Subject: Joint module for our walking robots

Hello,

We build small walking robots and arms for university labs and sell them through dealers. For the next series we need a complete powered joint in one unit: geared motor, angle sensing and motor driver. We expect to take 600 a year.

Each joint must give 25 N m continuously, 45 N m for five minutes and 130 N m for 2 s when a leg lands badly. Top speed without load is 402 degrees a second. Supply is 48 V, 312 W rated. Our control software is written for a ratio of 36:1. Play at the output should stay under 20 arcmin. The joint must know its output angle at switch-on, without a homing move, and must yield when it is switched off and someone pushes the leg.

It has to fit in a cylinder 110 mm across and 80 mm long, cover included, and weigh no more than 760 g. The legs also push on it: 1000 N sideways and 250 N along the axis, both at the rear mounting face.

At the rear it bolts to our 4 mm bracket, with eight M4 screws on an 84 mm circle round a 76 mm opening. The unit may reach through the opening. The leg link is a flat plate 70 mm across, with eight M4 screws evenly spaced on a 33 mm circle and four 4 mm dowels on the same circle, midway between every other pair of screws. Our harness ends in an XT30 power plug and a two-pole JST PH plug for CAN or RS485. Both come in from the side, behind the bracket.

The robots work in dry rooms at 0 to 40 °C. Our dealers do the repairs, so they must be able to reach the driver, lift the motor out and put it back without breaking a glued joint.

Regards

**Design reasoning**

Two loads shape this joint. One is 130 N m about the axis. The other is 1000 N sideways at the rear mounting face, at the other end from the output. At 402 degrees a second the output makes 67 rpm, so at 36:1 the rotor makes 2412 rpm. With gears of about 92 % efficiency, the motor has to give 130 / (36 × 0.92) = 3.9 N m at the peak.

**Getting 36:1 into the length**

The joint must yield when it is off, so I want an efficient gear and choose planetary stages. A single stage of 36:1 needs a ring with 35 times the sun's teeth. With a 12-tooth sun of module 0.5 that ring is 210 mm across, against the 110 mm allowed. So there are two stages.

Two equal stages of 6:1 look natural, but the output stage suffers. In a ring of 45.6 mm pitch diameter the sun shrinks to 9.1 mm, and four planets of 18.2 mm no longer fit side by side at module 0.8. With three, each tooth contact carries 130 / 6 / 3 / 0.00456 = 1.6 kN. I take 9:1 first and 4:1 last. The second sun is then 15.2 mm across, four planets fit, and each contact carries 130 / 4 / 4 / 0.0076 = 1.07 kN. Teeth are 12, 42 and 96 at module 0.5, then 19, 19 and 57 at module 0.8.

The motor is an outer-rotor type with its air gap at 81 mm. An inner rotor in the same 96 mm drum would have its gap at about 74 mm. Torque goes with the square of that, so it would lose about 17 %. Growing the drum to 110 mm would win it back, but with more metal, and mass is already my hardest target.

The rotor's disc is shaped as a hat over the first gear stage, which therefore sits partly inside the stator. A flat disc would have to lie above the gear room, 9.9 mm further back. That would take the 70.5 mm length to 80.4 mm, over the limit.

**Side load**

The flange and the second planet carrier are one piece of 7075 aluminium, with a 40 × 50 × 6 bearing in front of the planets and a 40 × 52 × 7 behind them. Their middles are 18.6 mm apart. The 1000 N acts 32.9 mm behind the rear one, so the front bearing takes 1000 × 32.9 / 18.6 = 1.8 kN and the rear one 2.8 kN, against ratings of 2.5 and 4.9 kN. Both bearings side by side at the front would be only 6.5 mm apart and would see about 7 and 8 kN. A nut on the carrier preloads the pair.

From the rear face the load runs through the drum's floor into the neck. The floor is 2.6 mm thick and meets the neck in a 2 mm fillet, while the drum's wall is only 1.6 mm. I estimate 55 MPa in the floor and about 5 arcmin of tilt in all, still to be tested.

**Motor and heat**

The stator has 36 teeth and the rotor 42 magnets, so 21 pole pairs. I estimate 5.1 mWb and 0.22 ohm a phase. At 2412 rpm the phase voltage is 253 × 21 × 0.0051 = 27.1 V, and 48 V gives 48 / √3 = 27.7 V. Torque is 1.5 × 21 × 0.0051 = 0.16 N m per ampere at the rotor, or 5.3 N m at the output. So 25 N m takes 4.7 A and loses 1.5 × 4.7² × 0.22 = 7 W in the copper, and 45 N m takes 8.5 A and loses 24 W. I allow 27 A for the peak, as the iron saturates. A thermistor lies in a slot between two coils.

The stator sits on a boss of the rear plate, which bolts to the bracket, so its heat has a short way out. Both rotor bearings are in the same plate. Their seats and the stator's are cut in one chucking, because the air gap is only 0.25 mm.

**Two angles on one board**

The rotor turns 36 times for each turn of the output, so a sensor on the rotor alone can't tell the output's angle at switch-on. A sensor at the front would need its own board and a cable past the gears. Instead a thin rod from the flange runs through both hollow suns and carries a small magnet under a chip on the axis. A ring magnet round it turns with the rotor under a second chip. It has 7 pole pairs, a third of the motor's, so three times its reading is the motor's electrical angle.

The driver board stands on three posts behind the rear plate. The XT30 and JST sockets sit on a tab that faces a window in the cover. Three phase leads and the thermistor's sleeve come up through a slot in the plate, and no cable crosses the moving joint. Above 55 V, braking energy is sent back into the winding by shorting the phases.

**Making 600 a year**

At this number I design for bar stock and sheet, without dies. Housing, rear plate, front ring and cover are turned and milled from 6061. Suns and planets are hobbed in 16MnCr5 and case-hardened. Both ring gears are broached in 42CrMo4 as sold at 30 HRC and not hardened afterwards, so these thin rings keep their shape. The first one is knurled and pressed into the housing, which closes it by about 0.05 mm on the radius, so its teeth are cut that much further out. Laminations and the first carrier are laser-cut. Bearings, needle rollers, pins, magnets and screws are bought.

**Assembly and repair**

The gearbox is built up on the flange: rod, front bearing, planets, front ring, ring gear, rear bearing, nut, then the first stage. The housing goes on warm over the rear bearing and is held by eight M3 screws from the front. The motor is closed on the bench, where the rotor's journal is 3.9 mm into its bearing before the magnets reach the stator. It then drops over the rod as a unit, and magnet cap, board and cover follow.

The driver can be reached with the joint on its bracket. To get at the motor, the joint comes off the bracket, which covers the rim screws; then the cover, board, magnet cap and eight rim screws come off, and the motor lifts out. No bond is broken except the thread locker on the screws and the cap, which gives way to the tool, but the three phase leads have to be unsoldered. Reaching the gears means warming the housing off its bearing.

**Check against the brief**

- Size: met, 96 mm across and 70.5 mm long.
- Mass: missed. I estimate 870 g against 760 g. The second output bearing, the fourth planet and the stiff floor are part of that, and I keep them for the side load and the peak torque. I see no cheap way to save 110 g elsewhere, so the buyer must answer before release: can the robots carry 870 g a joint, or must housing, rear plate and ring gear be worked out anew for weight?
- 25 N m continuous and 45 N m for five minutes: to be tested for temperature, at 40 °C.
- 130 N m for 2 s: to be tested. I estimate 1.6 to 1.7 GPa on the suns' flanks before load factors. The rim screws hold 8 × 2.4 kN × 45 mm × 0.15 = 130 N m by friction, with nothing in hand. The two dowels behind them could take it all: 130 / 0.09 = 1.4 kN each, or about 140 MPa on their holes, against a yield of 276 MPa.
- 402 degrees a second: not shown. The 2 % in hand rests on my estimate of the flux, before friction and the driver's losses. The flux has to be measured, and above 5.2 mWb the coils need fewer than 13 turns.
- 48 V, 312 W: not shown. At 45 N m and 306 degrees a second, with the copper 100 °C hotter, 240 W / 0.92 + 24 W × 1.39 = 294 W, which leaves 18 W for iron and driver. If they are measured to lose more, the controller must limit the speed at this torque.
- Ratio: met, 9 × 4 = 36.
- Play: 0.04 mm a mesh gives 9 arcmin from the second stage and 2.5 from the first. The second planets' needles add up to 0.02 mm, or 4.5 arcmin, so I expect up to about 16 against 20, before tooth errors and the first needles' play, to be tested.
- 1000 N and 250 N: not shown for the bearings. At the screw circle the 250 N adds 250 × 42 / 18.6 = 0.56 kN, so the front one sees 2.3 kN of its 2.5, before the nut's preload of 400 N. The pair has to be worked out with preload and contact angles against the static ratings; if it fails, the front bearing must be a stronger one. The housing is to be tested.
- Angle at switch-on: met, one magnet period per output turn.
- Yielding when off: no brake or self-locking gear; the push needed is to be tested. Safety at switch-off is missed: an unpowered load sinks, and an arm could come down on someone's hand. Before release the driver board must get a switch that closes by itself when the supply goes and shorts the three phases: a 45 N m load then sinks at about 8.5 × 0.22 / 27.1 × 402 = 28 degrees a second, or 28 × 1.39 = 39 with the copper 100 °C hotter. The leg still yields, but a 10 N m push moves it at only 10 / 45 × 28 = 6 degrees a second, so the push must be tested with the phases shorted. Still to be worked out are the current when the short closes at full speed, and a switch that carries it, withstands the supply's 82 V spikes when open and fits the 7 mm between board and cover. The driver board in the model doesn't have this switch yet.
- Bracket, link and harness: met, with one special screw. The flange stands 1 mm proud, so the link clears the front ring, and the 74 mm cover passes the opening. But one bracket screw lies under the power plug's way in and needs a flat head less than 2 mm high, as a 4 mm cap head would stand 2 mm into the plug's path. A countersink would reach the edge of the bracket's opening. So each joint comes with one M4 x 10 screw for this place, whose flat head is 1.5 mm high and leaves the plug 0.5 mm. It is packed loose and still has to go on the parts list.
- Dry rooms: met. The grease is rated from -40 °C, which covers the 0 °C. The plug window is open and there are no gaskets, so it isn't splash-proof.
- Repair: met, with a soldering iron. The output angle's zero has to be set again, as the cap with its magnet has been off.
- 600 a year: suits these processes; not costed.

Two more limits. I estimate that the output bearings, back to back, reach their static limit at 85 to 95 N m of tilt, still to be tested; the simple sum with their middles, which leaves out the contact angles, gives only 2.5 kN × 18.6 mm = 46 N m. Either way, a 130 N m blow may only come as torque. The two-pole bus plug has no ground, so the voltage drop in the supply's return lead shifts the bus. Its size at 18 A in the buyer's harness must be worked out against what the transceivers bear; if it is too much, the board needs isolated ones.

design.py (build123d, millimetres) builds the pieces and their assembly, and ends with product, the parts list, where each made piece names the folder of its shop programs. Its other words: bodies: what moves as one, the first standing still; joins: how the copies of a body hold; joints: a tree, each at 0 in the pose drawn; couples: gears, screws, belts and cables; cables: drawn only; order: each copy with the way it comes from, and how far; show: about six seconds of the product at work; beside: lies by the product; planet: wheels on a carrier; in_place: wound, tied or threaded where it sits; yearly: how many are made in a year; spec: the ratings, loads, sizes and flows of such a product; drives: what moves each axis; tools: tool points with their payload. Part 1 of 2:

FILE: design.py
"""Geared robot joint module: outer-rotor motor, 36:1 planetary reducer, two encoders and driver.

 
Sections are lists of corners (radius, height) or (radius, height, chamfer)."""

import math
from collections import namedtuple

from build123d import *


# ---------------------------------------------------------------- general
EDGE = 0.3  # broken edges and lead-ins
LEAD = 0.5  # lead-ins of the large spigots, and outer edges
PRESS = 0.03  # how much a pressed shaft is over its hole
PIN_PRESS = 0.02  # the same for a dowel, which its m6 makes tighter still
RING_PRESS = 0.02  # the same for a large bearing's outer ring or a drawn cup, N6
PIN_SWELL = 0.02  # how much the second pins, once pressed in, swell the rear bearing's seat
KNURL_SQUEEZE = 0.05  # how much the first ring's radius closes when its knurl is pressed into the housing
PILOT = 0.02  # play of a pilot that centres a bearing, off the shaft
SLIP = 0.04  # play of a spigot or bonded seat, off the shaft
PIN_SLIP = 0.03  # a dowel's hole in the part that comes off it
END_PLAY = 0.1  # each side of a planet or sun
FLOAT = 0.3  # over the first stage, where the lengths of ten pieces add up
RUNNING_GAP = 0.5  # between faces that pass each other
PITCH = {2: 0.4, 2.5: 0.45, 3: 0.5, 4: 0.7}  # ISO metric coarse
FINE_PITCH, THREAD_RELIEF = 0.75, (1.1, 0.55)  # bearing nut and magnet holder; the relief's width and depth
CLEARANCE = {2: 2.2, 2.5: 2.7, 3: 3.2}  # ISO 273 fine
DRILL_POINT = 118

# ---------------------------------------------------------------- bought parts: bore, outside, width
OUTPUT_BEARING = (40, 50, 6)  # 6708-2RS, in front of the second planets; C3, as both of its rings are pressed
CARRIER_BEARING = (40, 52, 7)  # 6808, behind them; back to back, the pair bears a tilting moment of 95 N m
ROTOR_BEARING = (10, 19, 5)  # 6800, shielded
ROD_BEARING = (2.5, 6, 2.6)  # 682X, shielded
OUTPUT_SEAT_D = OUTPUT_BEARING[0] + 0.01  # k5
CARRIER_SEAT_D = CARRIER_BEARING[0] - 0.01 - PIN_SWELL  # g5 with the pins in: the ring slides under the nut
JOURNAL_D = ROTOR_BEARING[0] - 0.01  # g5: these rings slide on and are clamped
ROTOR_SEAT_D = ROTOR_BEARING[1] - 0.01  # K7, for the lower bearing
NEEDLE_CAGE = (6, 9, 9.8)  # K 6x9x10
RACEWAY_D = NEEDLE_CAGE[1] + 0.01  # G6, which leaves the needles 0.005 to 0.02 of play
NEEDLE_BEARING, CUP_WALL = (5, 9, 9), 0.5  # HK0509
SECOND_SHIM = (6, 12, 0.5)  # DIN 988
FIRST_SHIM = (5, 10, 0.2)  # DIN 988
SUN_SHIM = (10, 16, 1)  # DIN 988
WAVE_WASHER = (15.3, 18.6, 1)  # at its working height, 1.9 free
RING_MAGNET = (30, 36, 2)  # rotor encoder: 7 pole pairs, a third of the motor's, and no field on the axis
# diameter, length
ROD_MAGNET = (4, 1.5)  # output encoder: one pole pair
SECOND_PIN = (6, 17.8)  # needle roller DIN 5402, within h5
FIRST_PIN = (5, 13.8)  # needle roller DIN 5402, within h5
DOWEL = (3, 10)  # ISO 8734
RIM_DOWEL = (2.5, 10)  # ISO 8734
FRONT_SCREW = (3, 20)
RIM_SCREW = (2.5, 8)  # class 12.9 at 2.4 kN: the eight carry 130 N m across the seam by friction
BOARD_SCREW = (2, 4)
COVER_SCREW = (2, 12)
CAP_HEAD = {2: (3.8, 1.5), 2.5: (4.5, 2), 3: (5.5, 2.5)}  # ISO 4762: head, key

# ---------------------------------------------------------------- gearing: 1 + 96 / 12 = 9, then 1 + 57 / 19 = 4
# At 130 N m the second sun's roots see 440 MPa and its flanks 1580, the first sun's 460 and 1680.
Gear = namedtuple("Gear", "module teeth shift")
FIRST_SUN, SECOND_SUN = Gear(0.5, 12, 0.4), Gear(0.8, 19, 0)
FIRST_PLANET, SECOND_PLANET = FIRST_SUN._replace(teeth=42, shift=-FIRST_SUN.shift), SECOND_SUN
FIRST_RING = FIRST_PLANET._replace(teeth=FIRST_SUN.teeth + 2 * FIRST_PLANET.teeth,
                                   shift=FIRST_PLANET.shift + KNURL_SQUEEZE / FIRST_PLANET.module)  # as broached, before it is pressed in
SECOND_RING = SECOND_PLANET._replace(teeth=SECOND_SUN.teeth + 2 * SECOND_PLANET.teeth)
FIRST_PLANETS, SECOND_PLANETS = 3, 4
FIRST_FACE, SECOND_FACE, PRESSURE_ANGLE = 6, 10, 20
FIRST_RATIO, SECOND_RATIO = 1 + FIRST_RING.teeth / FIRST_SUN.teeth, 1 + SECOND_RING.teeth / SECOND_SUN.teeth
FIRST_R = FIRST_SUN.module * (FIRST_SUN.teeth + FIRST_PLANET.teeth) / 2
SECOND_R = SECOND_SUN.module * (SECOND_SUN.teeth + SECOND_PLANET.teeth) / 2
BACKLASH = 0.04  # a mesh, all off the planets: 12 arcmin at the flange, under 15 with the needles' play
RING_ADDENDUM = 0.75  # in modules: short, so that the rings' tips clear the planets' roots
TOOTH_EDGE = 0.2
SUN_BORE = 9
SPLINE_D, SPLINE_BORE = 16, 14.3  # stub teeth that drive the second sun
PLANET_HUB_D, CUP_SUNK = 12, 0.2  # the first planet's hub stands proud of its needle bearing

# ---------------------------------------------------------------- gearbox
GEARBOX_D = 62.5
FLANGE_PROUD = 1
FRONT_H = 6
FRONT_PILOT_D, FRONT_PILOT_H = 52.6, 2  # centres the front ring in the ring gear
RING_SHOULDER_D, RING_RELIEF = 47.8, 0.8  # the shoulders between the output's bearings touch their outer rings only
FRONT_PCD, FRONT_SCREWS = 57, 8
FRONT_NOTCH_W, FRONT_NOTCH_H = 5.8, 3.2
BAND_H = 9
NECK_BORE = CARRIER_BEARING[1] - RING_PRESS  # one bore holds the rear bearing and centres the ring gear
SLEEVE_D, SLEEVE_FILLET = NECK_BORE - PILOT, 0.4
RING_DOWEL_ANGLES, RING_DOWEL_HOLE, DOWEL_HOLE_H = (22.5, 202.5), DOWEL[0] + PIN_SLIP, 5.5
COLLAR_D, COLLAR_H, FLANGE_H = 43, 1.5, 8
OUTPUT_THREAD, OUTPUT_PCD, OUTPUT_HOLES = 4, 33, 8  # output face 8 x M4 on 33
OUTPUT_THREAD_H, OUTPUT_HOLE_H = 6, 7.1
OUTPUT_DOWEL_D, OUTPUT_DOWEL_H = 4, 6  # output face 4 x 4 H7 on the same circle
LEG_ANGLE = 180 / SECOND_PLANETS  # the carrier's legs stand between the planets
PLANET_WINDOW_W, PLANET_WINDOW_CORNER, PLANET_WINDOW_FROM = 17.8, 1.6, 6
ROOF_T, ROOF_BORE, RIM_BORE = 3.5, 17.2, 37  # the second sun passes the roof, and the first carrier nests in the rim
ROOF_CLEAR = 0.4  # from the upper shims to the rear bearing
KNOCK_OUT_D, ROD_FLOOR = 2.5, 2.5  # a punch reaches each pin; flange left under the rod
NUT_THREAD, NUT_D, NUT_H, NUT_BOSS_D, NUT_BOSS_H = 40, 49, 2.4, 43.2, 0.3  # M40 x 0.75
NUT_TRAVEL = 0.4  # spare thread, for the bearings' widths and their play
NUT_HOLE_D, NUT_PCD, NUT_HOLES = 2, 45.6, 4  # for a pin spanner
CARRIER_T, CARRIER_LOBE_R, CARRIER_WAIST = 4, 4.5, 10.5
FIRST_RING_D, FIRST_RING_KNURL = 51.5, 5
THRUST_T, THRUST_BORE, THRUST_D = 0.3, 14, 51

# ---------------------------------------------------------------- housing and rear plate
DRUM_D, DRUM_H, DRUM_EDGE = 96, 25, 0.8
NECK_H = 11
WALL, FLOOR = 1.6, 2.6
NECK_FILLET = 2  # under the drum, where the floor carries the output's tilting moment into the neck
DOME_D, BULKHEAD_T, BULKHEAD_BORE = 54.6, 1.2, 11.6  # the rotor's nose closes the bore to a gap that keeps the grease in
MOUTH_D, LEDGE_H = 86.3, 5  # ledge for the rim screws
SPIGOT_D, SPIGOT_H, SPIGOT_PLAY, SEAM = 94.4, 2, 0.2, 0.1  # the spigot is loose, so that it doesn't fight the dowels
FRONT_THREAD_H, FRONT_HOLE_H = 9, 10
PLATE_T = 6
RIM_PCD, RIM_SCREWS, RIM_ANGLE = 90, 8, 22.5
RIM_NOTCH_W, RIM_NOTCH_H = 5.2, 3
RIM_DOWELS, RIM_DOWEL_ANGLE, RIM_DOWEL_HOLE = 2, 5, RIM_DOWEL[0] + PIN_SLIP  # they centre and clock the plate, and back up the screws
RIM_DOWEL_SUNK, RIM_DOWEL_HOLE_H = 4.5, 5  # pressed in the plate
MOUNT_THREAD, MOUNT_PCD, MOUNTS = 4, 84, 8  # housing mount 8 x M4 on 84
POCKET_L, POCKET_W, POCKET_R, POCKET_H = 6.6, 7.6, 2.8, 2
POCKET_ANGLE = 12.5  # each side of a mounting hole
SEAT_D, SEAT_H = 74, 2  # raised seat of the cover
WELL_D, WELL_H = 66, 5.2
WELL_FLOOR = 3
BEARING_BOSS_D, RIB_T, RIB_BORE = 23, 1.3, 15.5  # both rotor bearings sit in this boss, a rib between them
RECESS_D, RECESS_H = 78, 1  # over the winding
WINDOW_D, WINDOW_PCD, WINDOWS = 11, 43, 6
LEAD_SLOT_R, LEAD_SLOT_W, LEAD_SLOT_ANGLES = 33.2, 3.6, (131, 151)
STATOR_SHOULDER_D, STATOR_BOSS_WALL = 64, 1.4
KEY_W, KEY_H = 3, 0.6  # keyway in the stator's boss

# ---------------------------------------------------------------- motor: 36 slots, 21 pole pairs, 5.1 mWb and 0.22 ohm a phase
STATOR_D, STATOR_BORE = 81, 62
SHEET_T, SHEETS = 0.35, 23
STACK_H = SHEET_T * SHEETS
KEY_R, KEY_TAB_D = STATOR_BORE / 2 - KEY_H + KEY_W / 2, KEY_W - 0.1  # round tab that keys each sheet
SLOTS, TOOTH_W, SLOT_MOUTH = 36, 2.7, 2
TOOTH_ROOT_R, TOOTH_HEAD_R, SLOT_CORNER = 33, 39.5, 0.3
COAT_T, COAT_BORE, COAT_D = 0.15, 64.6, 80.4  # epoxy in the slots and on the teeth's ends; the seat and the air gap stay bare
COIL_T = 1.35  # two nested layers of 0.67 wire
LINK_R, LINK_W, LINK_H = 35.5, 3, 1.2  # bundle of series links and star point
THERMISTOR_D, THERMISTOR_L, THERMISTOR_R, THERMISTOR_ANGLE = 0.9, 4, 38.3, 145  # in a slot, between two coils
LEAD_D, SLEEVE_LEAD_D, SENSOR_WIRE_D = 1.5, 1.3, 0.5  # 0.8 mm2 in PTFE; the thermistor's sleeve and its two wires
LEAD_R, LEAD_ANGLES = 34.3, (152, 147.5, 136)  # where the phase leads leave the winding
POLES, AIR_GAP, MAGNET_T, MAGNET_H, MAGNET_W = 42, 0.25, 1, 8, 5.2
YOKE_BORE = STATOR_D + 2 * (AIR_GAP + MAGNET_T)
YOKE_D, YOKE_H, YOKE_SKIRT = 86, 11.5, 2.7  # the skirt lies below the magnets
COMB_BORE, COMB_H, COMB_GAP = 81.7, 1.5, MAGNET_W + 0.05  # fingers on the disc's rim that space the magnets
DISC_T, DISC_SHOULDER = 1.5, 1.8  # the shoulder under the yoke sets the brim clear of the coils' ends
DISC_CUP_D, DISC_WALL = DOME_D + 2 * RUNNING_GAP, 1.2  # the disc is a hat over the gear room
DISC_WINDOW_D, DISC_WINDOW_PCD, DISC_WINDOWS = 14, 37, 6
BRIM_HOLE_D, BRIM_HOLE_PCD, BRIM_HOLES = 9, 70, 12
NOSE_D, NOSE_CLEAR, ABUTMENT_D, JOURNAL_SHORT = 11, 1, 12.5, 0.4  # the journal ends short of the upper bearing's face
PINION_H, STUB_D, STUB_H, STUB_KNURL, SHAFT_BORE = 7.5, 5, 7.5, 4.5, 2.8
HOLDER_THREAD, HOLDER_STEM_H, HOLDER_BORE = 8, 4.3, 5  # M8 x 0.75
HUB_THREAD_H, HUB_HOLE_D, HUB_HOLE_H = 5.1, 7.2, 6.3
HOLDER_H, HOLDER_SPIGOT_D, HOLDER_WELL_D, HOLDER_WELL = 2.2, RING_MAGNET[0] - 0.1, 9.5, 0.9  # a nut driver reaches the cap in the well
HOLDER_HOLE_D, HOLDER_PCD, HOLDER_HOLES = 2.5, 20, 2  # for a pin spanner
ROD_D = ROD_BEARING[0] - 0.01  # it slides in its bearing
ROD_THREAD, ROD_TIP_H, ROD_RELIEF = 2, 3.5, (1.1, 0.3)
CAP_AF, CAP_D, CAP_H, CAP_HEAD_H = 5.5, 4, 5.5, 2.1
SENSOR_ROOM = 2  # chip and air gap under the board

# ---------------------------------------------------------------- driver and cover
BOARD_D, BOARD_T = 62, 1.2
BOARD_TURN = 60  # on the board's own +y lie the power stage and the motor leads
POWER_FLAT, LOGIC_FLAT = 26.5, 30.2
TAB_W, TAB_REACH, TAB_CORNER = 22.4, 33, 1
POST_PCD, POSTS, POST_ANGLE = 56, 3, 90
POST_D, POST_H, POST_STUD, POST_THREAD_H = 3.2, 8, 3, 5
BRIDGE_PITCH = 6.2  # from one power transistor to the next
PHASE_PAD_Y, PHASE_HOLE_D = 24, 1.6
POWER_PLUG_X, BUS_SOCKET_X = -4.2, 6.6
XT30_W, XT30_L, XT30_H = 9.9, 9, 5.2  # AMASS XT30PW-M
XT30_PITCH, XT30_LEG_Y, XT30_LEG_HOLE = 5, 13.1, 1.9
XT30_PEG_PITCH, XT30_PEG_Y, XT30_PEG_HOLE = 11, 3.1, 1
PH_SOCKET = (5.9, 7.6, 4.8, 2, 6.25, 0.75)  # JST S2B-PH-K: width, length, height, pitch, legs behind the mouth, holes
PICO_SOCKET = (4.25, 5.5, 3.5, 1.25, 4.45, 0.5)  # Molex 53048-0210, likewise
NTC_SOCKET_AT, NTC_SOCKET_TURN = (9.5, 24.8), 70
SOCKET_WALL = 0.5
COVER_D, COVER_H, COVER_EDGE = SEAT_D, 12.5, 0.8
COVER_WALL, COVER_BORE, COVER_TOE, COVER_TOE_D = 1.5, 64, 1, WELL_D - 0.2
COVER_PCD, COVER_SCREWS = 70, 6
COVER_NOTCH_W, COVER_NOTCH_H = 4.2, 4
COVER_THREAD_H, COVER_HOLE_H = 4.6, 5.4
SCALLOP_W, BOSS_ANGLE = 8, 11  # the wall is milled thin between the screws
PLUG_WINDOW_W, PLUG_WINDOW_H = 24, 10
COVER_FLAT = 0.6  # over the window
COVER_AT, COVER_LEAN, COVER_TURN, COVER_ROLL = (88.3, -31.1), 30, -4, 3

# ---------------------------------------------------------------- heights above the flange's face
Z_FRONT = FLANGE_PROUD
Z_BEARING = COLLAR_H
Z_RING = Z_FRONT + FRONT_H
Z_HOUSING = Z_RING + BAND_H
Z_SEAM = Z_HOUSING + NECK_H + DRUM_H
Z_PLATE = Z_SEAM - SPIGOT_H
Z_SECOND = FLANGE_H + SECOND_SHIM[2] + END_PLAY
Z_SUN_SHIM = Z_SECOND - END_PLAY - SUN_SHIM[2]
Z_ROOF = Z_SECOND + SECOND_FACE + END_PLAY + SECOND_SHIM[2]
Z_SECOND_PIN = (FLANGE_H + Z_ROOF - SECOND_PIN[1]) / 2
Z_CARRIER_BEARING = Z_ROOF + ROOF_CLEAR
Z_NUT = Z_CARRIER_BEARING + CARRIER_BEARING[2]
Z_RIM = Z_NUT + NUT_H
Z_CARRIER_TOP = Z_RIM + END_PLAY
Z_CARRIER = Z_CARRIER_TOP - CARRIER_T
Z_FIRST = Z_CARRIER_TOP + FIRST_SHIM[2] + END_PLAY
PLANET_HUB_H = NEEDLE_BEARING[2] + 2 * CUP_SUNK
Z_FIRST_MESH = Z_FIRST + PLANET_HUB_H / 2
Z_THRUST = Z_FIRST + PLANET_HUB_H + FLOAT
Z_BULKHEAD = Z_THRUST + THRUST_T
Z_NOSE = Z_FIRST_MESH + FIRST_FACE / 2 + NOSE_CLEAR
Z_SHAFT = Z_FIRST_RING = Z_NOSE - PINION_H
Z_CROWN = Z_BULKHEAD + BULKHEAD_T + RUNNING_GAP
Z_LOWER_BEARING = Z_CROWN + DISC_T + RUNNING_GAP
Z_RIB = Z_LOWER_BEARING + ROTOR_BEARING[2]
Z_UPPER_BEARING = Z_RIB + RIB_T + WAVE_WASHER[2]
Z_HOLDER = Z_UPPER_BEARING + ROTOR_BEARING[2]
Z_ROD_BEARING = Z_HOLDER - JOURNAL_SHORT - HUB_HOLE_H - ROD_BEARING[2]
Z_YOKE = Z_PLATE - LEDGE_H - RUNNING_GAP - YOKE_H
Z_DISC = Z_YOKE - DISC_SHOULDER
Z_STACK = Z_YOKE + YOKE_SKIRT
Z_LINKS = Z_STACK + STACK_H + COAT_T + COIL_T
Z_WELL = Z_PLATE + PLATE_T + SEAT_H - WELL_H
Z_BOARD = Z_WELL + POST_H
Z_BOARD_TOP = Z_BOARD + BOARD_T
Z_RING_MAGNET = Z_BOARD - SENSOR_ROOM - RING_MAGNET[2]
Z_CAP = Z_BOARD - SENSOR_ROOM - CAP_H

# ---------------------------------------------------------------- sizes that follow, from each piece's own origin
FRONT_SEAT_H = Z_BEARING + OUTPUT_BEARING[2] - Z_FRONT
RING_H = Z_CARRIER_BEARING - Z_RING
RING_RECESS_H = FRONT_PILOT_H + SEAM
FIRST_RING_H = Z_THRUST - Z_FIRST_RING
NUT_THREAD_FROM = Z_NUT - NUT_TRAVEL
HOUSING_SEAT = Z_PLATE - Z_HOUSING
HOUSING_H = Z_SEAM - SEAM - Z_HOUSING
NECK_BORE_H = Z_FIRST_RING - EDGE - Z_HOUSING
GEAR_ROOM_H = Z_BULKHEAD - Z_HOUSING
DOME_H = GEAR_ROOM_H + BULKHEAD_T
PLATE_WELL = Z_WELL - Z_PLATE
PLATE_BOSS = Z_STACK - Z_PLATE
PLATE_SHOULDER = PLATE_BOSS + STACK_H
PLATE_BEARING = Z_LOWER_BEARING - Z_PLATE
PLATE_RIB = Z_RIB - Z_PLATE
PLATE_BEARING_TOP = Z_HOLDER - Z_PLATE
SUN_H = Z_CARRIER_TOP - Z_SECOND
DISC_NOSE = Z_NOSE - Z_DISC
DISC_CROWN = Z_CROWN - Z_DISC
DISC_ABUTMENT = Z_LOWER_BEARING - Z_DISC
DISC_ROD_SEAT = Z_ROD_BEARING - Z_DISC
DISC_H = Z_HOLDER - JOURNAL_SHORT - Z_DISC
COMB_ROOT = Z_STACK - Z_DISC
SPACER_H = Z_UPPER_BEARING - Z_RIB
HOLDER_FACE = Z_RING_MAGNET - Z_HOLDER
ROD_SHOULDER = Z_CAP - ROD_FLOOR
UP = (Align.CENTER, Align.CENTER, Align.MIN)
DOWN = (Align.CENTER, Align.CENTER, Align.MAX)


# ---------------------------------------------------------------- helpers
def polar(radius, angle):
    return radius * math.cos(math.radians(angle)), radius * math.sin(math.radians(angle))


def circle_of(pcd, count, start=0):
    return [polar(pcd / 2, start + k * 360 / count) for k in range(count)]


def chamfered(corners):
    """The points of a section, with its chamfers cut."""
    points = []
    for k, corner in enumerate(corners):
        here = corner[:2]
        if len(corner) == 2:
            points.append(here)
            continue
        for other in (corners[k - 1][:2], corners[(k + 1) % len(corners)][:2]):
            share = corner[2] / math.dist(here, other)
            points.append(tuple(a + (b - a) * share for a, b in zip(here, other)))
    return points


def section(corners):
    with BuildSketch(Plane.XZ, mode=Mode.PRIVATE) as sketch:
        Polygon(*chamfered(corners), align=None)
    return sketch.sketch


def ring_section(bore, outside, width, edge):
    return section([(bore / 2, 0, edge), (outside / 2, 0, edge), (outside / 2, width, edge), (bore / 2, width, edge)])


def hole(d, depth, mouth=EDGE, pointed=False):
    """A hole down from z = 0 with a chamfered mouth, to be subtracted."""
    point = pointed * d / 2 / math.tan(math.radians(DRILL_POINT / 2))
    corners = [(0, 0), (d / 2 + mouth, 0), *([(d / 2, -mouth)] if mouth else []), (d / 2, -depth), (0, -depth - point)]
    with BuildPart(mode=Mode.PRIVATE) as tool:
        revolve(section(corners), Axis.Z)
    return tool.part


def tapped_hole(d, thread, depth=None, pointed=True):
    """A thread at its major diameter; a blind one runs on in its tap drill to depth."""
    return hole(d, thread, 0.1) + hole(d - PITCH[d], depth, 0, pointed) if depth else hole(d, thread, 0.1)


def from_below(tool):
    return tool.rotate(Axis.X, 180)


def notch(width, reach):
    """A round-ended notch from the origin out along +x."""
    with BuildSketch(mode=Mode.PRIVATE) as sketch:
        SlotCenterPoint((reach / 2, 0), (0, 0), width)
    return sketch.sketch


def gear_r(gear, modules):
    """The radius so many modules above the teeth's reference line: 1 at a tip, -1.25 at a root."""
    return gear.module * (gear.teeth / 2 + gear.shift + modules)


def base_r(gear):
    return gear.module * gear.teeth / 2 * math.cos(math.radians(PRESSURE_ANGLE))


def flank(gear, radius, thinning):
    """Half the angle of an involute tooth at that radius."""
    involute = lambda angle: math.tan(angle) - angle
    pressure = math.radians(PRESSURE_ANGLE)
    thickness = gear.module * (math.pi / 2 + 2 * gear.shift * math.tan(pressure)) - thinning
    return math.degrees(thickness / (gear.module * gear.teeth) + involute(pressure) - involute(math.acos(min(base_r(gear) / radius, 1))))


def gear_outline(gear, root_r, flank_from, flank_to, tip_r, thinning=0, turn=0):
    """Spur teeth with one on +x: involute flanks, joined by arcs through root and tip. A ring gear's gaps have the shape of such teeth."""
    radii, step, edges = (flank_from, (flank_from + flank_to) / 2, flank_to), 360 / gear.teeth, []
    for k in range(gear.teeth):
        middle = turn + k * step
        rising, falling = ([polar(r, middle + side * flank(gear, r, thinning)) for r in radii] for side in (-1, 1))
        root = (falling[0], polar(root_r, middle + step / 2), polar(flank_from, middle + step - flank(gear, flank_from, thinning)))
        edges += [Edge.make_three_point_arc(*points) for points in (rising, (rising[-1], polar(tip_r, middle), falling[-1]), falling[::-1], root)]
    return Face(Wire(edges))


def outer_teeth(gear, thinning=0):
    return gear_outline(gear, gear_r(gear, -1.25), max(base_r(gear), gear_r(gear, -0.8)), gear_r(gear, 1.1), gear_r(gear, 1.1), thinning)


def ring_teeth(ring, planet):
    """Each gap ends in a full radius of 0.4 modules."""
    inside = gear_r(ring, -RING_ADDENDUM - 0.1)
    return gear_outline(ring, inside, inside, gear_r(ring, 1), gear_r(ring, 1.25), turn=180 * (planet.teeth + 1) / ring.teeth)


def spline_teeth():
    """The first carrier's hole: tight on the stub teeth's tips, close on their flanks."""
    inside, outside = SPLINE_BORE / 2, (SPLINE_D - PRESS) / 2
    return gear_outline(SECOND_SUN, inside, inside, outside, outside, -0.01)


def carrier_outline():
    with BuildSketch(mode=Mode.PRIVATE) as sketch:
        Circle(CARRIER_WAIST)
        with PolarLocations(0, FIRST_PLANETS):
            SlotCenterPoint((FIRST_R / 2, 0), (0, 0), 2 * CARRIER_LOBE_R)
        fillet([v for v in sketch.vertices() if abs(math.hypot(v.X, v.Y) - CARRIER_WAIST) < 0.01 and abs(v.Y) > 0.01], CARRIER_T)
    return sketch.sketch


def winding_slots(coat=0):
    """The slots between the teeth, open to the outside, less a coat on their walls."""
    half = 180 / SLOTS
    turned = lambda x, y, by: polar(math.hypot(x, y), math.degrees(math.atan2(y, x)) + by)
    root, head, tooth, mouth = TOOTH_ROOT_R + coat, TOOTH_HEAD_R - coat, TOOTH_W / 2 + coat, SLOT_MOUTH / 2 - coat
    throat = (head - mouth * math.sin(math.radians(half))) / math.cos(math.radians(half))
    side = lambda s: [turned(root, -s * tooth, s * half), turned(head, -s * tooth, s * half), (throat, s * mouth), (STATOR_D / 2 + 1, s * mouth)]
    with BuildSketch(mode=Mode.PRIVATE) as slot:
        Polygon(*side(-1), *side(1)[::-1], align=None)
        fillet([v for v in slot.vertices() if abs(v.Y) > mouth + 0.01], SLOT_CORNER - coat)
    with BuildSketch(mode=Mode.PRIVATE) as slots:
        with PolarLocations(0, SLOTS, half):
            add(slot.sketch)
    return slots.sketch


def lamination_outline():
    with BuildSketch(mode=Mode.PRIVATE) as sketch:
        Circle(STATOR_D / 2)
        Circle(STATOR_BORE / 2, mode=Mode.SUBTRACT)
        with Locations((KEY_R, 0)):
            Circle(KEY_TAB_D / 2)
        add(winding_slots(), mode=Mode.SUBTRACT)
    return sketch.sketch


def board_outline():
    with BuildSketch(mode=Mode.PRIVATE) as sketch:
        Circle(BOARD_D / 2)
        with Locations((0, (POWER_FLAT - LOGIC_FLAT) / 2)):
            Rectangle(2 * BOARD_D, POWER_FLAT + LOGIC_FLAT, mode=Mode.INTERSECT)
        RectangleRounded(TAB_W, TAB_REACH, TAB_CORNER, rotation=-BOARD_TURN, align=(Align.CENTER, Align.MAX))
        fillet([v for v in sketch.vertices() if v.X < 0 and -LOGIC_FLAT + 1 < v.Y < 0 and abs(math.hypot(v.X, v.Y) - BOARD_D / 2) < 0.01], TAB_CORNER)
    return sketch.sketch


# Places on the board. A plug's origin is the middle of its mouth.
PHASE_PADS = [((2 * k - 1.5) * BRIDGE_PITCH, PHASE_PAD_Y) for k in range(3)]
BOARD_HOLES = circle_of(POST_PCD, POSTS, POST_ANGLE - BOARD_TURN)
POWER_PLUG_PLACE = Rot(0, 0, -BOARD_TURN) * Pos(POWER_PLUG_X, -TAB_REACH)
BUS_SOCKET_PLACE = Rot(0, 0, -BOARD_TURN) * Pos(BUS_SOCKET_X, -TAB_REACH)
NTC_SOCKET_PLACE = Rot(0, 0, -BOARD_TURN) * Pos(*NTC_SOCKET_AT) * Rot(0, 0, NTC_SOCKET_TURN)


# ---------------------------------------------------------------- housing pieces
def make_front_ring():
    """It holds the whole of the output bearing's outer ring, which goes in from the front."""
    outside, seat, lip = GEARBOX_D / 2, (OUTPUT_BEARING[1] - RING_PRESS) / 2, RING_SHOULDER_D / 2
    pilot, top = (FRONT_PILOT_D - PILOT) / 2, FRONT_H + FRONT_PILOT_H
    with BuildPart() as ring:
        revolve(section([(seat, 0, EDGE), (outside, 0, EDGE), (outside, FRONT_H, TOOTH_EDGE), (pilot, FRONT_H), (pilot, top, EDGE), (lip, top, TOOTH_EDGE),
                         (lip, FRONT_SEAT_H), (seat, FRONT_SEAT_H)]), Axis.Z)
        with BuildSketch():
            with PolarLocations(FRONT_PCD / 2, FRONT_SCREWS):
                add(notch(FRONT_NOTCH_W, FRONT_NOTCH_W))
        extrude(amount=FRONT_NOTCH_H, mode=Mode.SUBTRACT)
        with PolarLocations(FRONT_PCD / 2, FRONT_SCREWS):
            Hole(CLEARANCE[FRONT_SCREW[0]] / 2)
    return ring.part


def make_housing():
    neck, drum, bore, seat = GEARBOX_D / 2, DRUM_D / 2, NECK_BORE / 2, (FIRST_RING_D - PRESS) / 2
    with BuildPart() as housing:
        revolve(section([
            (bore, 0, LEAD), (neck, 0, TOOTH_EDGE), (neck, NECK_H), (drum, NECK_H, DRUM_EDGE), (drum, HOUSING_H, SEAM),
            (SPIGOT_D / 2, HOUSING_H, EDGE), (SPIGOT_D / 2, HOUSING_SEAT), (MOUTH_D / 2, HOUSING_SEAT, TOOTH_EDGE),
            (MOUTH_D / 2, HOUSING_SEAT - LEDGE_H), (drum - WALL, HOUSING_SEAT - LEDGE_H), (drum - WALL, NECK_H + FLOOR),
            (DOME_D / 2, NECK_H + FLOOR), (DOME_D / 2, DOME_H), (BULKHEAD_BORE / 2, DOME_H, EDGE), (BULKHEAD_BORE / 2, GEAR_ROOM_H), (seat, GEAR_ROOM_H),
            (seat, NECK_BORE_H + EDGE), (bore, NECK_BORE_H)]), Axis.Z)
        fillet(housing.edges().filter_by(GeomType.CIRCLE).filter_by_position(Axis.Z, NECK_H, NECK_H).sort_by(SortBy.RADIUS)[0], NECK_FILLET)
        with PolarLocations(FRONT_PCD / 2, FRONT_SCREWS):
            add(from_below(tapped_hole(FRONT_SCREW[0], FRONT_THREAD_H, FRONT_HOLE_H)), mode=Mode.SUBTRACT)
        with Locations([polar(FRONT_PCD / 2, angle) for angle in RING_DOWEL_ANGLES]):
            add(from_below(hole(DOWEL[0] - PIN_PRESS, DOWEL_HOLE_H, pointed=True)), mode=Mode.SUBTRACT)
        with Locations((0, 0, HOUSING_SEAT)), PolarLocations(RIM_PCD / 2, RIM_SCREWS, RIM_ANGLE):
            add(tapped_hole(RIM_SCREW[0], LEDGE_H), mode=Mode.SUBTRACT)
        with Locations((0, 0, HOUSING_SEAT)), PolarLocations(RIM_PCD / 2, RIM_DOWELS, RIM_DOWEL_ANGLE):
            add(hole(RIM_DOWEL_HOLE, LEDGE_H, TOOTH_EDGE), mode=Mode.SUBTRACT)
    return housing.part


def make_rear_plate():
    """Its origin is the face that seats on the housing. It carries the stator and both of the rotor's bearings."""
    drum, boss, hub, rib = DRUM_D / 2, (STATOR_BORE - SLIP) / 2, BEARING_BOSS_D / 2, RIB_BORE / 2
    tight, sliding = ROTOR_SEAT_D / 2, ROTOR_BEARING[1] / 2
    spigot, top, ceiling = (SPIGOT_D - SPIGOT_PLAY) / 2, PLATE_T + SEAT_H, PLATE_WELL - WELL_FLOOR
    with BuildPart() as plate:
        revolve(section([
            (spigot, 0, EDGE), (spigot, SPIGOT_H), (drum, SPIGOT_H, SEAM), (drum, PLATE_T, DRUM_EDGE), (SEAT_D / 2, PLATE_T, EDGE), (SEAT_D / 2, top, LEAD),
            (WELL_D / 2, top, EDGE), (WELL_D / 2, PLATE_WELL), (hub, PLATE_WELL), (hub, PLATE_BEARING_TOP), (sliding, PLATE_BEARING_TOP, LEAD),
            (sliding, PLATE_RIB + RIB_T), (rib, PLATE_RIB + RIB_T), (rib, PLATE_RIB), (tight, PLATE_RIB), (tight, PLATE_BEARING, LEAD), (hub, PLATE_BEARING),
            (hub, ceiling), (boss - STATOR_BOSS_WALL, ceiling), (boss - STATOR_BOSS_WALL, PLATE_BOSS), (boss, PLATE_BOSS, EDGE), (boss, PLATE_SHOULDER),
            (STATOR_SHOULDER_D / 2, PLATE_SHOULDER), (STATOR_SHOULDER_D / 2, RECESS_H), (RECESS_D / 2, RECESS_H), (RECESS_D / 2, 0)]), Axis.Z)
        with BuildSketch(Plane.XY.offset(PLATE_T)):
            with PolarLocations(RIM_PCD / 2, RIM_SCREWS, RIM_ANGLE):
                add(notch(RIM_NOTCH_W, RIM_NOTCH_W))
        extrude(amount=-RIM_NOTCH_H, mode=Mode.SUBTRACT)
        with BuildSketch(Plane.XY.offset(PLATE_T)):
            for side in (-1, 1):
                with PolarLocations(MOUNT_PCD / 2, MOUNTS, side * POCKET_ANGLE):
                    RectangleRounded(POCKET_L, POCKET_W, POCKET_R)
        extrude(amount=-POCKET_H, mode=Mode.SUBTRACT)
        with BuildSketch(Plane.XY.offset(top)):
            SlotArc(Edge.make_circle(LEAD_SLOT_R, Plane.XY, *LEAD_SLOT_ANGLES), LEAD_SLOT_W)
        extrude(amount=PLATE_SHOULDER - top, mode=Mode.SUBTRACT)
        with BuildSketch(Plane.XY.offset(PLATE_BOSS)):  # keyway
            with Locations((KEY_R, 0)):
                add(notch(KEY_W, KEY_W))
        extrude(amount=STACK_H, mode=Mode.SUBTRACT)
        with PolarLocations(RIM_PCD / 2, RIM_SCREWS, RIM_ANGLE):
            Hole(CLEARANCE[RIM_SCREW[0]] / 2)
        with PolarLocations(RIM_PCD / 2, RIM_DOWELS, RIM_DOWEL_ANGLE):
            add(from_below(hole(RIM_DOWEL[0] - PIN_PRESS, RIM_DOWEL_HOLE_H, TOOTH_EDGE)), mode=Mode.SUBTRACT)
        with PolarLocations(WINDOW_PCD / 2, WINDOWS):
            Hole(WINDOW_D / 2)
        with Locations((0, 0, PLATE_T)), PolarLocations(MOUNT_PCD / 2, MOUNTS):
            add(tapped_hole(MOUNT_THREAD, PLATE_T), mode=Mode.SUBTRACT)
        with Locations((0, 0, top)), PolarLocations(COVER_PCD / 2, COVER_SCREWS):
            add(tapped_hole(COVER_SCREW[0], COVER_THREAD_H, COVER_HOLE_H), mode=Mode.SUBTRACT)
        with Locations((0, 0, PLATE_WELL)), PolarLocations(POST_PCD / 2, POSTS, POST_ANGLE):
            add(tapped_hole(BOARD_SCREW[0], WELL_FLOOR), mode=Mode.SUBTRACT)
    return plate.part


def make_cover():
    """Its origin is the rim. Six toes under the screw bosses centre it in the rear plate's well."""
    outside, toe, roof = COVER_D / 2, COVER_TOE_D / 2, COVER_H - COVER_WALL
    with BuildPart() as cover:
        revolve(section([(0, roof), (COVER_BORE / 2, roof), (COVER_BORE / 2, -COVER_TOE), (toe, -COVER_TOE, EDGE), (toe, 0), (outside, 0, EDGE), (outside, COVER_H, COVER_EDGE), (0, COVER_H)]), Axis.Z)
        with BuildSketch(Plane.XY.offset(-COVER_TOE)):
            with PolarLocations(0, COVER_SCREWS):
                SlotArc(Edge.make_circle(outside - COVER_WALL - SCALLOP_W / 2, Plane.XY, BOSS_ANGLE, 360 / COVER_SCREWS - BOSS_ANGLE), SCALLOP_W)
        extrude(amount=COVER_TOE + roof, mode=Mode.SUBTRACT)
        with Locations((0, -outside, -COVER_TOE)):
            Box(PLUG_WINDOW_W, 2 * SCALLOP_W, COVER_TOE + PLUG_WINDOW_H, align=UP, mode=Mode.SUBTRACT)
            Box(PLUG_WINDOW_W, 2 * COVER_FLAT, COVER_TOE + COVER_H, align=UP, mode=Mode.SUBTRACT)
        with BuildSketch(Plane.XY.offset(COVER_H)):
            with PolarLocations(COVER_PCD / 2, COVER_SCREWS):
                add(notch(COVER_NOTCH_W, COVER_NOTCH_W))
        extrude(amount=-COVER_NOTCH_H, mode=Mode.SUBTRACT)
        with PolarLocations(COVER_PCD / 2, COVER_SCREWS):
            Hole(CLEARANCE[COVER_SCREW[0]] / 2)
    return cover.part


# ---------------------------------------------------------------- reducer
def make_ring_gear():
    """The second stage's ring. It also holds the two bearings' outer rings apart."""
    band, sleeve, recess, relief, tip = GEARBOX_D / 2, SLEEVE_D / 2, FRONT_PILOT_D / 2, RING_SHOULDER_D / 2, gear_r(SECOND_RING, -RING_ADDENDUM)
    with BuildPart() as ring:
        revolve(section([(recess, 0, TOOTH_EDGE), (band, 0, TOOTH_EDGE), (band, BAND_H, TOOTH_EDGE), (sleeve, BAND_H), (sleeve, RING_H, EDGE), (relief, RING_H),
                         (relief, RING_H - RING_RELIEF), (tip, RING_H - RING_RELIEF, TOOTH_EDGE), (tip, RING_RECESS_H, EDGE), (recess, RING_RECESS_H)]), Axis.Z)
        fillet(ring.edges().filter_by_position(Axis.Z, BAND_H, BAND_H).filter_by(GeomType.CIRCLE).sort_by(SortBy.RADIUS)[0], SLEEVE_FILLET)
        with PolarLocations(FRONT_PCD / 2, FRONT_SCREWS):
            Hole(CLEARANCE[FRONT_SCREW[0]] / 2)
        with Locations([(*polar(FRONT_PCD / 2, angle), BAND_H) for angle in RING_DOWEL_ANGLES]):
            add(hole(RING_DOWEL_HOLE, DOWEL_HOLE_H, pointed=True), mode=Mode.SUBTRACT)
        extrude(ring_teeth(SECOND_RING, SECOND_PLANET), RING_H, dir=(0, 0, 1), mode=Mode.SUBTRACT)
    return ring.part


def make_first_ring_gear():
    """Its plain upper end leads it into the housing, and the knurl below that carries the torque."""
    outside, tip = FIRST_RING_D / 2, gear_r(FIRST_RING, -RING_ADDENDUM)
    with BuildPart() as ring:
        revolve(section([(tip, 0, LEAD), (outside, 0, TOOTH_EDGE), (outside, FIRST_RING_H, EDGE), (tip, FIRST_RING_H, TOOTH_EDGE)]), Axis.Z)
        extrude(ring_teeth(FIRST_RING, FIRST_PLANET), FIRST_RING_H, dir=(0, 0, 1), mode=Mode.SUBTRACT)
    return ring.part


def make_output_flange():
    """Flange and second carrier in one, with a bearing at each end. The planets go in through its windows."""
    front, rear, (relief_w, relief_h) = OUTPUT_SEAT_D / 2, CARRIER_SEAT_D / 2, THREAD_RELIEF
    roof_top = Z_ROOF + ROOF_T
    with BuildPart() as flange:
        revolve(section([
            (0, 0), (COLLAR_D / 2, 0, LEAD), (COLLAR_D / 2, COLLAR_H), (front, COLLAR_H), (front, FLANGE_H - LEAD), (rear, FLANGE_H),
            (rear, NUT_THREAD_FROM - relief_w), (rear - relief_h, NUT_THREAD_FROM - relief_w), (rear - relief_h, NUT_THREAD_FROM), (rear, NUT_THREAD_FROM),
            (rear, Z_RIM, LEAD), (RIM_BORE / 2, Z_RIM, TOOTH_EDGE), (RIM_BORE / 2, roof_top), (ROOF_BORE / 2, roof_top, LEAD), (ROOF_BORE / 2, Z_SUN_SHIM), (0, Z_SUN_SHIM)]), Axis.Z)
        with BuildPart(mode=Mode.PRIVATE) as window:
            with BuildSketch(Plane.YZ.offset(PLANET_WINDOW_FROM)):
                with Locations((0, (FLANGE_H + Z_ROOF) / 2)):
                    RectangleRounded(PLANET_WINDOW_W, Z_ROOF - FLANGE_H, PLANET_WINDOW_CORNER)
            extrude(amount=front)
        with PolarLocations(0, SECOND_PLANETS):
            add(window.part, mode=Mode.SUBTRACT)
        with Locations((0, 0, Z_SUN_SHIM)):
            add(hole(ROD_D - PIN_PRESS, Z_SUN_SHIM - ROD_FLOOR), mode=Mode.SUBTRACT)
        with Locations((0, 0, roof_top)), PolarLocations(SECOND_R, SECOND_PLANETS):
            add(hole(SECOND_PIN[0] - PRESS, roof_top - Z_SECOND_PIN, TOOTH_EDGE), mode=Mode.SUBTRACT)
            Hole(KNOCK_OUT_D / 2, roof_top)
        with PolarLocations(OUTPUT_PCD / 2, OUTPUT_HOLES, LEG_ANGLE / 2):
            add(from_below(tapped_hole(OUTPUT_THREAD, OUTPUT_THREAD_H, OUTPUT_HOLE_H, pointed=False)), mode=Mode.SUBTRACT)
        with PolarLocations(OUTPUT_PCD / 2, SECOND_PLANETS, LEG_ANGLE):
            add(from_below(hole(OUTPUT_DOWEL_D, OUTPUT_DOWEL_H, pointed=True)), mode=Mode.SUBTRACT)
    return flange.part


def make_bearing_nut():
    """It bears on the rear bearing's inner ring, and preloads the pair with 400 N whatever their widths."""
    thread, boss, outside = NUT_THREAD / 2, NUT_BOSS_D / 2, NUT_D / 2
    with BuildPart() as nut:
        revolve(section([(thread, 0), (boss, 0), (boss, NUT_BOSS_H), (outside, NUT_BOSS_H, TOOTH_EDGE), (outside, NUT_H, TOOTH_EDGE), (thread, NUT_H)]), Axis.Z)
        with PolarLocations(NUT_PCD / 2, NUT_HOLES):
            Hole(NUT_HOLE_D / 2)
    return nut.part


def make_second_planet():
    with BuildPart() as gear:
        revolve(ring_section(RACEWAY_D, 2 * gear_r(SECOND_PLANET, 1), SECOND_FACE, TOOTH_EDGE), Axis.Z)
        extrude(outer_teeth(SECOND_PLANET, BACKLASH), SECOND_FACE, dir=(0, 0, 1), mode=Mode.INTERSECT)
    return gear.part


def make_first_planet():
    bore, hub, tip, step = (NEEDLE_BEARING[1] - RING_PRESS) / 2, PLANET_HUB_D / 2, gear_r(FIRST_PLANET, 1), (PLANET_HUB_H - FIRST_FACE) / 2
    with BuildPart() as gear:
        revolve(section([(bore, 0, TOOTH_EDGE), (hub, 0, TOOTH_EDGE), (hub, step), (tip, step, TOOTH_EDGE), (tip, step + FIRST_FACE, TOOTH_EDGE), (hub, step + FIRST_FACE),
                         (hub, PLANET_HUB_H, TOOTH_EDGE), (bore, PLANET_HUB_H, TOOTH_EDGE)]), Axis.Z)
        extrude(outer_teeth(FIRST_PLANET, BACKLASH), PLANET_HUB_H, dir=(0, 0, 1), mode=Mode.INTERSECT)
    return gear.part


def make_second_sun():
    bore, tip, stub = SUN_BORE / 2, gear_r(SECOND_SUN, 1), SPLINE_D / 2
    with BuildPart() as sun:
        revolve(section([(bore, 0), (tip, 0, EDGE), (tip, SUN_H - CARRIER_T), (stub, SUN_H - CARRIER_T), (stub, SUN_H, EDGE), (bore, SUN_H)]), Axis.Z)
        extrude(outer_teeth(SECOND_SUN), SUN_H, dir=(0, 0, 1), mode=Mode.INTERSECT)
    return sun.part


def make_first_carrier():
    with BuildPart() as carrier:
        extrude(carrier_outline(), CARRIER_T)
        extrude(spline_teeth(), CARRIER_T, dir=(0, 0, 1), mode=Mode.SUBTRACT)
        with Locations((0, 0, CARRIER_T)), PolarLocations(FIRST_R, FIRST_PLANETS):
            add(hole(FIRST_PIN[0] - PRESS, CARRIER_T, TOOTH_EDGE), mode=Mode.SUBTRACT)
    return carrier.part


def make_grease():
    """Teeth, needles, shims and the rear bearing are packed with it; only the store behind that bearing is drawn"""
    inside, nut, wall, top = NUT_THREAD / 2 + FLOAT, NUT_D / 2 + FLOAT, NECK_BORE / 2, Z_HOUSING + NECK_BORE_H - Z_NUT
    with BuildPart() as store:
        revolve(section([(nut, 0), (wall, 0), (wall, top), (inside, top), (inside, NUT_H + FLOAT), (nut, NUT_H + FLOAT)]), Axis.Z)
    return store.part


def make_thrust_plate():
    with BuildPart() as plate:
        with BuildSketch():
            Circle(THRUST_D / 2)
            Circle(THRUST_BORE / 2, mode=Mode.SUBTRACT)
        extrude(amount=THRUST_T)
    return plate.part


# ---------------------------------------------------------------- motor
def make_rotor_shaft():
    """The first sun, hollow, with a knurled stub that is pressed into the rotor's hub."""
    bore, tip, stub, top = SHAFT_BORE / 2, gear_r(FIRST_SUN, 1), (STUB_D + PRESS) / 2, PINION_H + STUB_H
    with BuildPart() as shaft:
        revolve(section([(bore, 0, EDGE), (tip, 0, EDGE), (tip, PINION_H), (stub, PINION_H), (stub, top, EDGE), (bore, top)]), Axis.Z)
        extrude(outer_teeth(FIRST_SUN), top, dir=(0, 0, 1), mode=Mode.INTERSECT)
    return shaft.part


def make_rotor_disc():
    """Its hub is the rotor's journal, and is 4 mm into the lower bearing before the magnets reach the stator."""
    seat, comb, cup, hat = (YOKE_BORE - SLIP) / 2, COMB_BORE / 2, DISC_CUP_D / 2, DISC_CUP_D / 2 + DISC_WALL
    abutment, journal, rod_seat, bore = ABUTMENT_D / 2, JOURNAL_D / 2, (ROD_BEARING[1] + SLIP) / 2, STUB_D / 2
    crown_top, fingers = DISC_CROWN + DISC_T, COMB_ROOT + COMB_H
    with BuildPart() as disc:
        revolve(section([
            (cup, 0, EDGE), (YOKE_D / 2, 0, EDGE), (YOKE_D / 2, DISC_SHOULDER), (seat, DISC_SHOULDER), (seat, fingers, TOOTH_EDGE), (comb, fingers), (comb, DISC_T),
            (hat, DISC_T), (hat, crown_top, LEAD), (abutment, crown_top), (abutment, DISC_ABUTMENT), (journal, DISC_ABUTMENT), (journal, DISC_H, LEAD),
            (HOLDER_THREAD / 2, DISC_H), (HOLDER_THREAD / 2, DISC_H - HUB_THREAD_H), (HUB_HOLE_D / 2, DISC_H - HUB_THREAD_H), (HUB_HOLE_D / 2, DISC_H - HUB_HOLE_H),
            (rod_seat, DISC_H - HUB_HOLE_H, TOOTH_EDGE), (rod_seat, DISC_ROD_SEAT), (bore, DISC_ROD_SEAT), (bore, DISC_NOSE, EDGE), (NOSE_D / 2, DISC_NOSE),
            (NOSE_D / 2, DISC_CROWN), (cup, DISC_CROWN)]), Axis.Z)
        with Locations((0, 0, COMB_ROOT)), PolarLocations(seat, POLES):
            Box(4 * MAGNET_T, COMB_GAP, COMB_H, align=UP, mode=Mode.SUBTRACT)
        with PolarLocations(DISC_WINDOW_PCD / 2, DISC_WINDOWS):
            Hole(DISC_WINDOW_D / 2)
        with PolarLocations(BRIM_HOLE_PCD / 2, BRIM_HOLES):
            Hole(BRIM_HOLE_D / 2)
    return disc.part


def make_rotor_yoke():
    with BuildPart() as yoke:
        revolve(ring_section(YOKE_BORE, YOKE_D, YOKE_H, TOOTH_EDGE), Axis.Z)
    return yoke.part


def make_rotor_magnet():
    """An arc about the origin, magnetised through its thickness; north and south take turns."""
    with BuildPart() as magnet:
        with BuildSketch():
            Circle((YOKE_BORE - SLIP) / 2)
            Circle(YOKE_BORE / 2 - MAGNET_T, mode=Mode.SUBTRACT)
            Rectangle(YOKE_BORE, MAGNET_W, align=(Align.MIN, Align.CENTER), mode=Mode.INTERSECT)
        extrude(amount=MAGNET_H)
    return magnet.part


def make_rotor_spacer():
    """Between the inner rings, so that the holder clamps both and the wave washer keeps its height."""
    with BuildPart() as spacer:
        revolve(ring_section(ROTOR_BEARING[0] + SLIP, ABUTMENT_D, SPACER_H, SEAM), Axis.Z)
    return spacer.part


def make_lamination():
    with BuildPart() as lamination:
        extrude(lamination_outline(), SHEET_T)
    return lamination.part

def make_slot_insulation():
    """Epoxy powder, fused on the bonded stack before it is wound. Its origin is the stack's underside."""
    with BuildPart() as coat:
        with BuildSketch(Plane.XY.offset(-COAT_T)):
            Circle(COAT_D / 2)
            Circle(COAT_BORE / 2, mode=Mode.SUBTRACT)
            add(winding_slots(COAT_T), mode=Mode.SUBTRACT)
        extrude(amount=STACK_H + 2 * COAT_T)
        extrude(lamination_outline(), STACK_H, mode=Mode.SUBTRACT)
    return coat.part


def make_winding():
    """36 coils of 13 turns, wound on the coated stack, and the bundle that links them in star. Its origin is the stack's underside."""
    start, length = TOOTH_ROOT_R + SLOT_CORNER, TOOTH_HEAD_R - TOOTH_ROOT_R - 2 * SLOT_CORNER
    wide, high = TOOTH_W + 2 * COAT_T, STACK_H + 2 * COAT_T
    with BuildPart() as coil:
        with BuildSketch(Plane.YZ.offset(start)):
            with Locations((0, STACK_H / 2)):
                RectangleRounded(wide + 2 * COIL_T, high + 2 * COIL_T, COIL_T)
                Rectangle(wide, high, mode=Mode.SUBTRACT)
        extrude(amount=length)
    with BuildPart() as winding:
        with Locations((0, 0, Z_LINKS - Z_STACK - SEAM)):
            Cylinder(LINK_R + LINK_W / 2, LINK_H + SEAM, align=UP)
            Cylinder(LINK_R - LINK_W / 2, LINK_H + SEAM, align=UP, mode=Mode.SUBTRACT)
        with PolarLocations(0, SLOTS):
            add(coil.part)
    return winding.part


def make_thermistor():
    with BuildPart() as bead:
        Cylinder(THERMISTOR_D / 2, THERMISTOR_L, align=DOWN)
        fillet(bead.edges().sort_by(Axis.Z)[0], THERMISTOR_D / 3)
    return bead.part


# ---------------------------------------------------------------- encoders and driver
def make_magnet_holder():
    """Screwed into the rotor's hub, it clamps the bearings' inner rings. Its origin is the face that does so."""
    bore, stem, waist, rim, spigot, well = HOLDER_BORE / 2, HOLDER_THREAD / 2, ABUTMENT_D / 2, RING_MAGNET[1] / 2, HOLDER_SPIGOT_D / 2, HOLDER_WELL_D / 2
    relief_w, relief_h = THREAD_RELIEF
    with BuildPart() as holder:
        revolve(section([
            (bore, -HOLDER_STEM_H), (stem, -HOLDER_STEM_H, LEAD), (stem, -relief_w), (stem - relief_h, -relief_w), (stem - relief_h, 0), (waist, 0),
            (waist, RUNNING_GAP), (rim, RUNNING_GAP, TOOTH_EDGE), (rim, HOLDER_FACE), (spigot, HOLDER_FACE), (spigot, HOLDER_H, TOOTH_EDGE),
            (well, HOLDER_H), (well, HOLDER_WELL), (bore, HOLDER_WELL)]), Axis.Z)
        with PolarLocations(HOLDER_PCD / 2, HOLDER_HOLES):
            Hole(HOLDER_HOLE_D / 2)
    return holder.part


def make_encoder_rod():
    tip, top, (relief_w, relief_h) = ROD_THREAD / 2, ROD_SHOULDER + ROD_TIP_H, ROD_RELIEF
    with BuildPart() as rod:
        revolve(section([(0, 0), (ROD_D / 2, 0, LEAD), (ROD_D / 2, ROD_SHOULDER, SEAM), (tip - relief_h, ROD_SHOULDER), (tip - relief_h, ROD_SHOULDER + relief_w),
                         (tip, ROD_SHOULDER + relief_w), (tip, top, EDGE), (0, top)]), Axis.Z)
    return rod.part


def make_magnet_cap():
    """It carries the output encoder's magnet. With it unscrewed, the motor lifts off the rod."""
    with BuildPart() as cap:
        Cylinder(CAP_D / 2, CAP_H - CAP_HEAD_H, align=UP)
        with BuildSketch(Plane.XY.offset(CAP_H)):
            RegularPolygon(CAP_AF / 2, 6, major_radius=False)
        extrude(amount=-CAP_HEAD_H)
        Hole(ROD_THREAD / 2)
        with Locations((0, 0, CAP_H)):
            Hole((ROD_MAGNET[0] + 0.1) / 2, ROD_MAGNET[1])
    return cap.part


def make_driver_board():
    with BuildPart() as board:
        extrude(board_outline(), BOARD_T)
        with Locations(BOARD_HOLES):
            Hole(CLEARANCE[BOARD_SCREW[0]] / 2)
        with Locations(PHASE_PADS):
            Hole(PHASE_HOLE_D / 2)
        legs = [(POWER_PLUG_PLACE, XT30_PITCH, XT30_LEG_Y, XT30_LEG_HOLE), (POWER_PLUG_PLACE, XT30_PEG_PITCH, XT30_PEG_Y, XT30_PEG_HOLE),
                (BUS_SOCKET_PLACE, *PH_SOCKET[3:]), (NTC_SOCKET_PLACE, *PICO_SOCKET[3:])]
        for place, pitch, behind, d in legs:
            with Locations(place * Pos(0, behind)), GridLocations(pitch, 0, 2, 1):
                Hole(d / 2)
    return board.part


def make_power_plug():
    """The shell of an XT30PW-M, with its mouth to -y."""
    with BuildPart() as shell:
        Box(XT30_W, XT30_L, XT30_H, align=(Align.CENTER, Align.MIN, Align.MIN))
        fillet(shell.edges().filter_by(Axis.Y).group_by(Axis.Z)[-1], 0.6)
        with Locations((0, XT30_PEG_Y, 0)):
            Box(XT30_PEG_PITCH + 1.2, 2, XT30_H / 2, align=UP)
            with GridLocations(XT30_PEG_PITCH, 0, 2, 1):
                Cylinder(XT30_PEG_HOLE / 2 - 0.1, 2, align=DOWN)
        with BuildSketch(Plane.XZ):
            with Locations((0, XT30_H / 2)):
                RectangleRounded(XT30_W - 2 * SOCKET_WALL, XT30_H - 2 * SOCKET_WALL, 1)
        extrude(amount=-6.5, mode=Mode.SUBTRACT)
        with BuildSketch(Plane.XZ):
            with Locations((0, XT30_H / 2)), GridLocations(XT30_PITCH, 0, 2, 1):
                Circle(1)
        extrude(amount=-XT30_L, mode=Mode.SUBTRACT)
    return shell.part


def make_power_contact():
    with BuildPart() as contact:
        with BuildSketch(Plane.XZ.offset(-0.8)):
            with Locations((0, XT30_H / 2)):
                Circle(1)
        extrude(amount=0.8 - XT30_LEG_Y - 1.2)
        fillet(contact.edges().filter_by(GeomType.CIRCLE).sort_by(Axis.Y)[0], 0.7)
        with Locations((0, XT30_LEG_Y, XT30_H / 2)):
            Cylinder(XT30_LEG_HOLE / 2 - 0.1, XT30_H / 2 + 2.2, align=DOWN)
    return contact.part


def wire_socket(width, length, height, pitch, behind, leg_hole):
    """A two-pole side-entry socket with its mouth to -y and its keying slot on top."""
    with BuildPart() as socket:
        Box(width, length, height, align=(Align.CENTER, Align.MIN, Align.MIN))
        with Locations((0, 0, SOCKET_WALL)):
            Box(width - 2 * SOCKET_WALL, 0.65 * length, height - 2 * SOCKET_WALL, align=(Align.CENTER, Align.MIN, Align.MIN), mode=Mode.SUBTRACT)
            Box(pitch / 2, length / 2, height, align=(Align.CENTER, Align.MIN, Align.MIN), mode=Mode.SUBTRACT)
        with Locations((0, behind, height / 2)), GridLocations(pitch, 0, 2, 1):
            Box(leg_hole / 2, behind - 1, leg_hole / 2, align=(Align.CENTER, Align.MAX, Align.CENTER))
            Cylinder(0.4 * leg_hole, height / 2 + 2.2, align=DOWN)
    return socket.part


def make_bus_socket():
    return wire_socket(*PH_SOCKET)


def make_thermistor_socket():
    return wire_socket(*PICO_SOCKET)


def make_thermistor_plug():
    """Molex 51021-0200, drawn from its socket's origin."""
    width, length, height, pitch = PICO_SOCKET[:4]
    with BuildPart() as plug:
        with Locations((0, -0.8, SOCKET_WALL)):
            Box(width - 2 * SOCKET_WALL + PRESS, 0.65 * length + 0.8, height - 2 * SOCKET_WALL, align=(Align.CENTER, Align.MIN, Align.MIN))
            Box(pitch / 2 - 0.05, length / 2, height - SOCKET_WALL, align=(Align.CENTER, Align.MIN, Align.MIN))
        with Locations((0, 0.5, height / 2)), GridLocations(pitch, 0, 2, 1):
            Box(0.4, length, 0.4, align=(Align.CENTER, Align.MIN, Align.CENTER), mode=Mode.SUBTRACT)
    return plug.part


def make_board_post():
    thread = BOARD_SCREW[0] / 2
    with BuildPart() as post:
        revolve(section([(0, -POST_STUD), (thread, -POST_STUD, TOOTH_EDGE), (thread, 0), (POST_D / 2, 0, SEAM), (POST_D / 2, POST_H, SEAM),
                         (thread, POST_H), (thread, POST_H - POST_THREAD_H), (0, POST_H - POST_THREAD_H)]), Axis.Z)
    return post.part


# ---------------------------------------------------------------- standard parts
def inner_ring(bore, outside, width):
    with BuildPart() as ring:
        revolve(ring_section(bore, bore + 0.32 * (outside - bore), width, 0.025 * (outside - bore)), Axis.Z)
    return ring.part
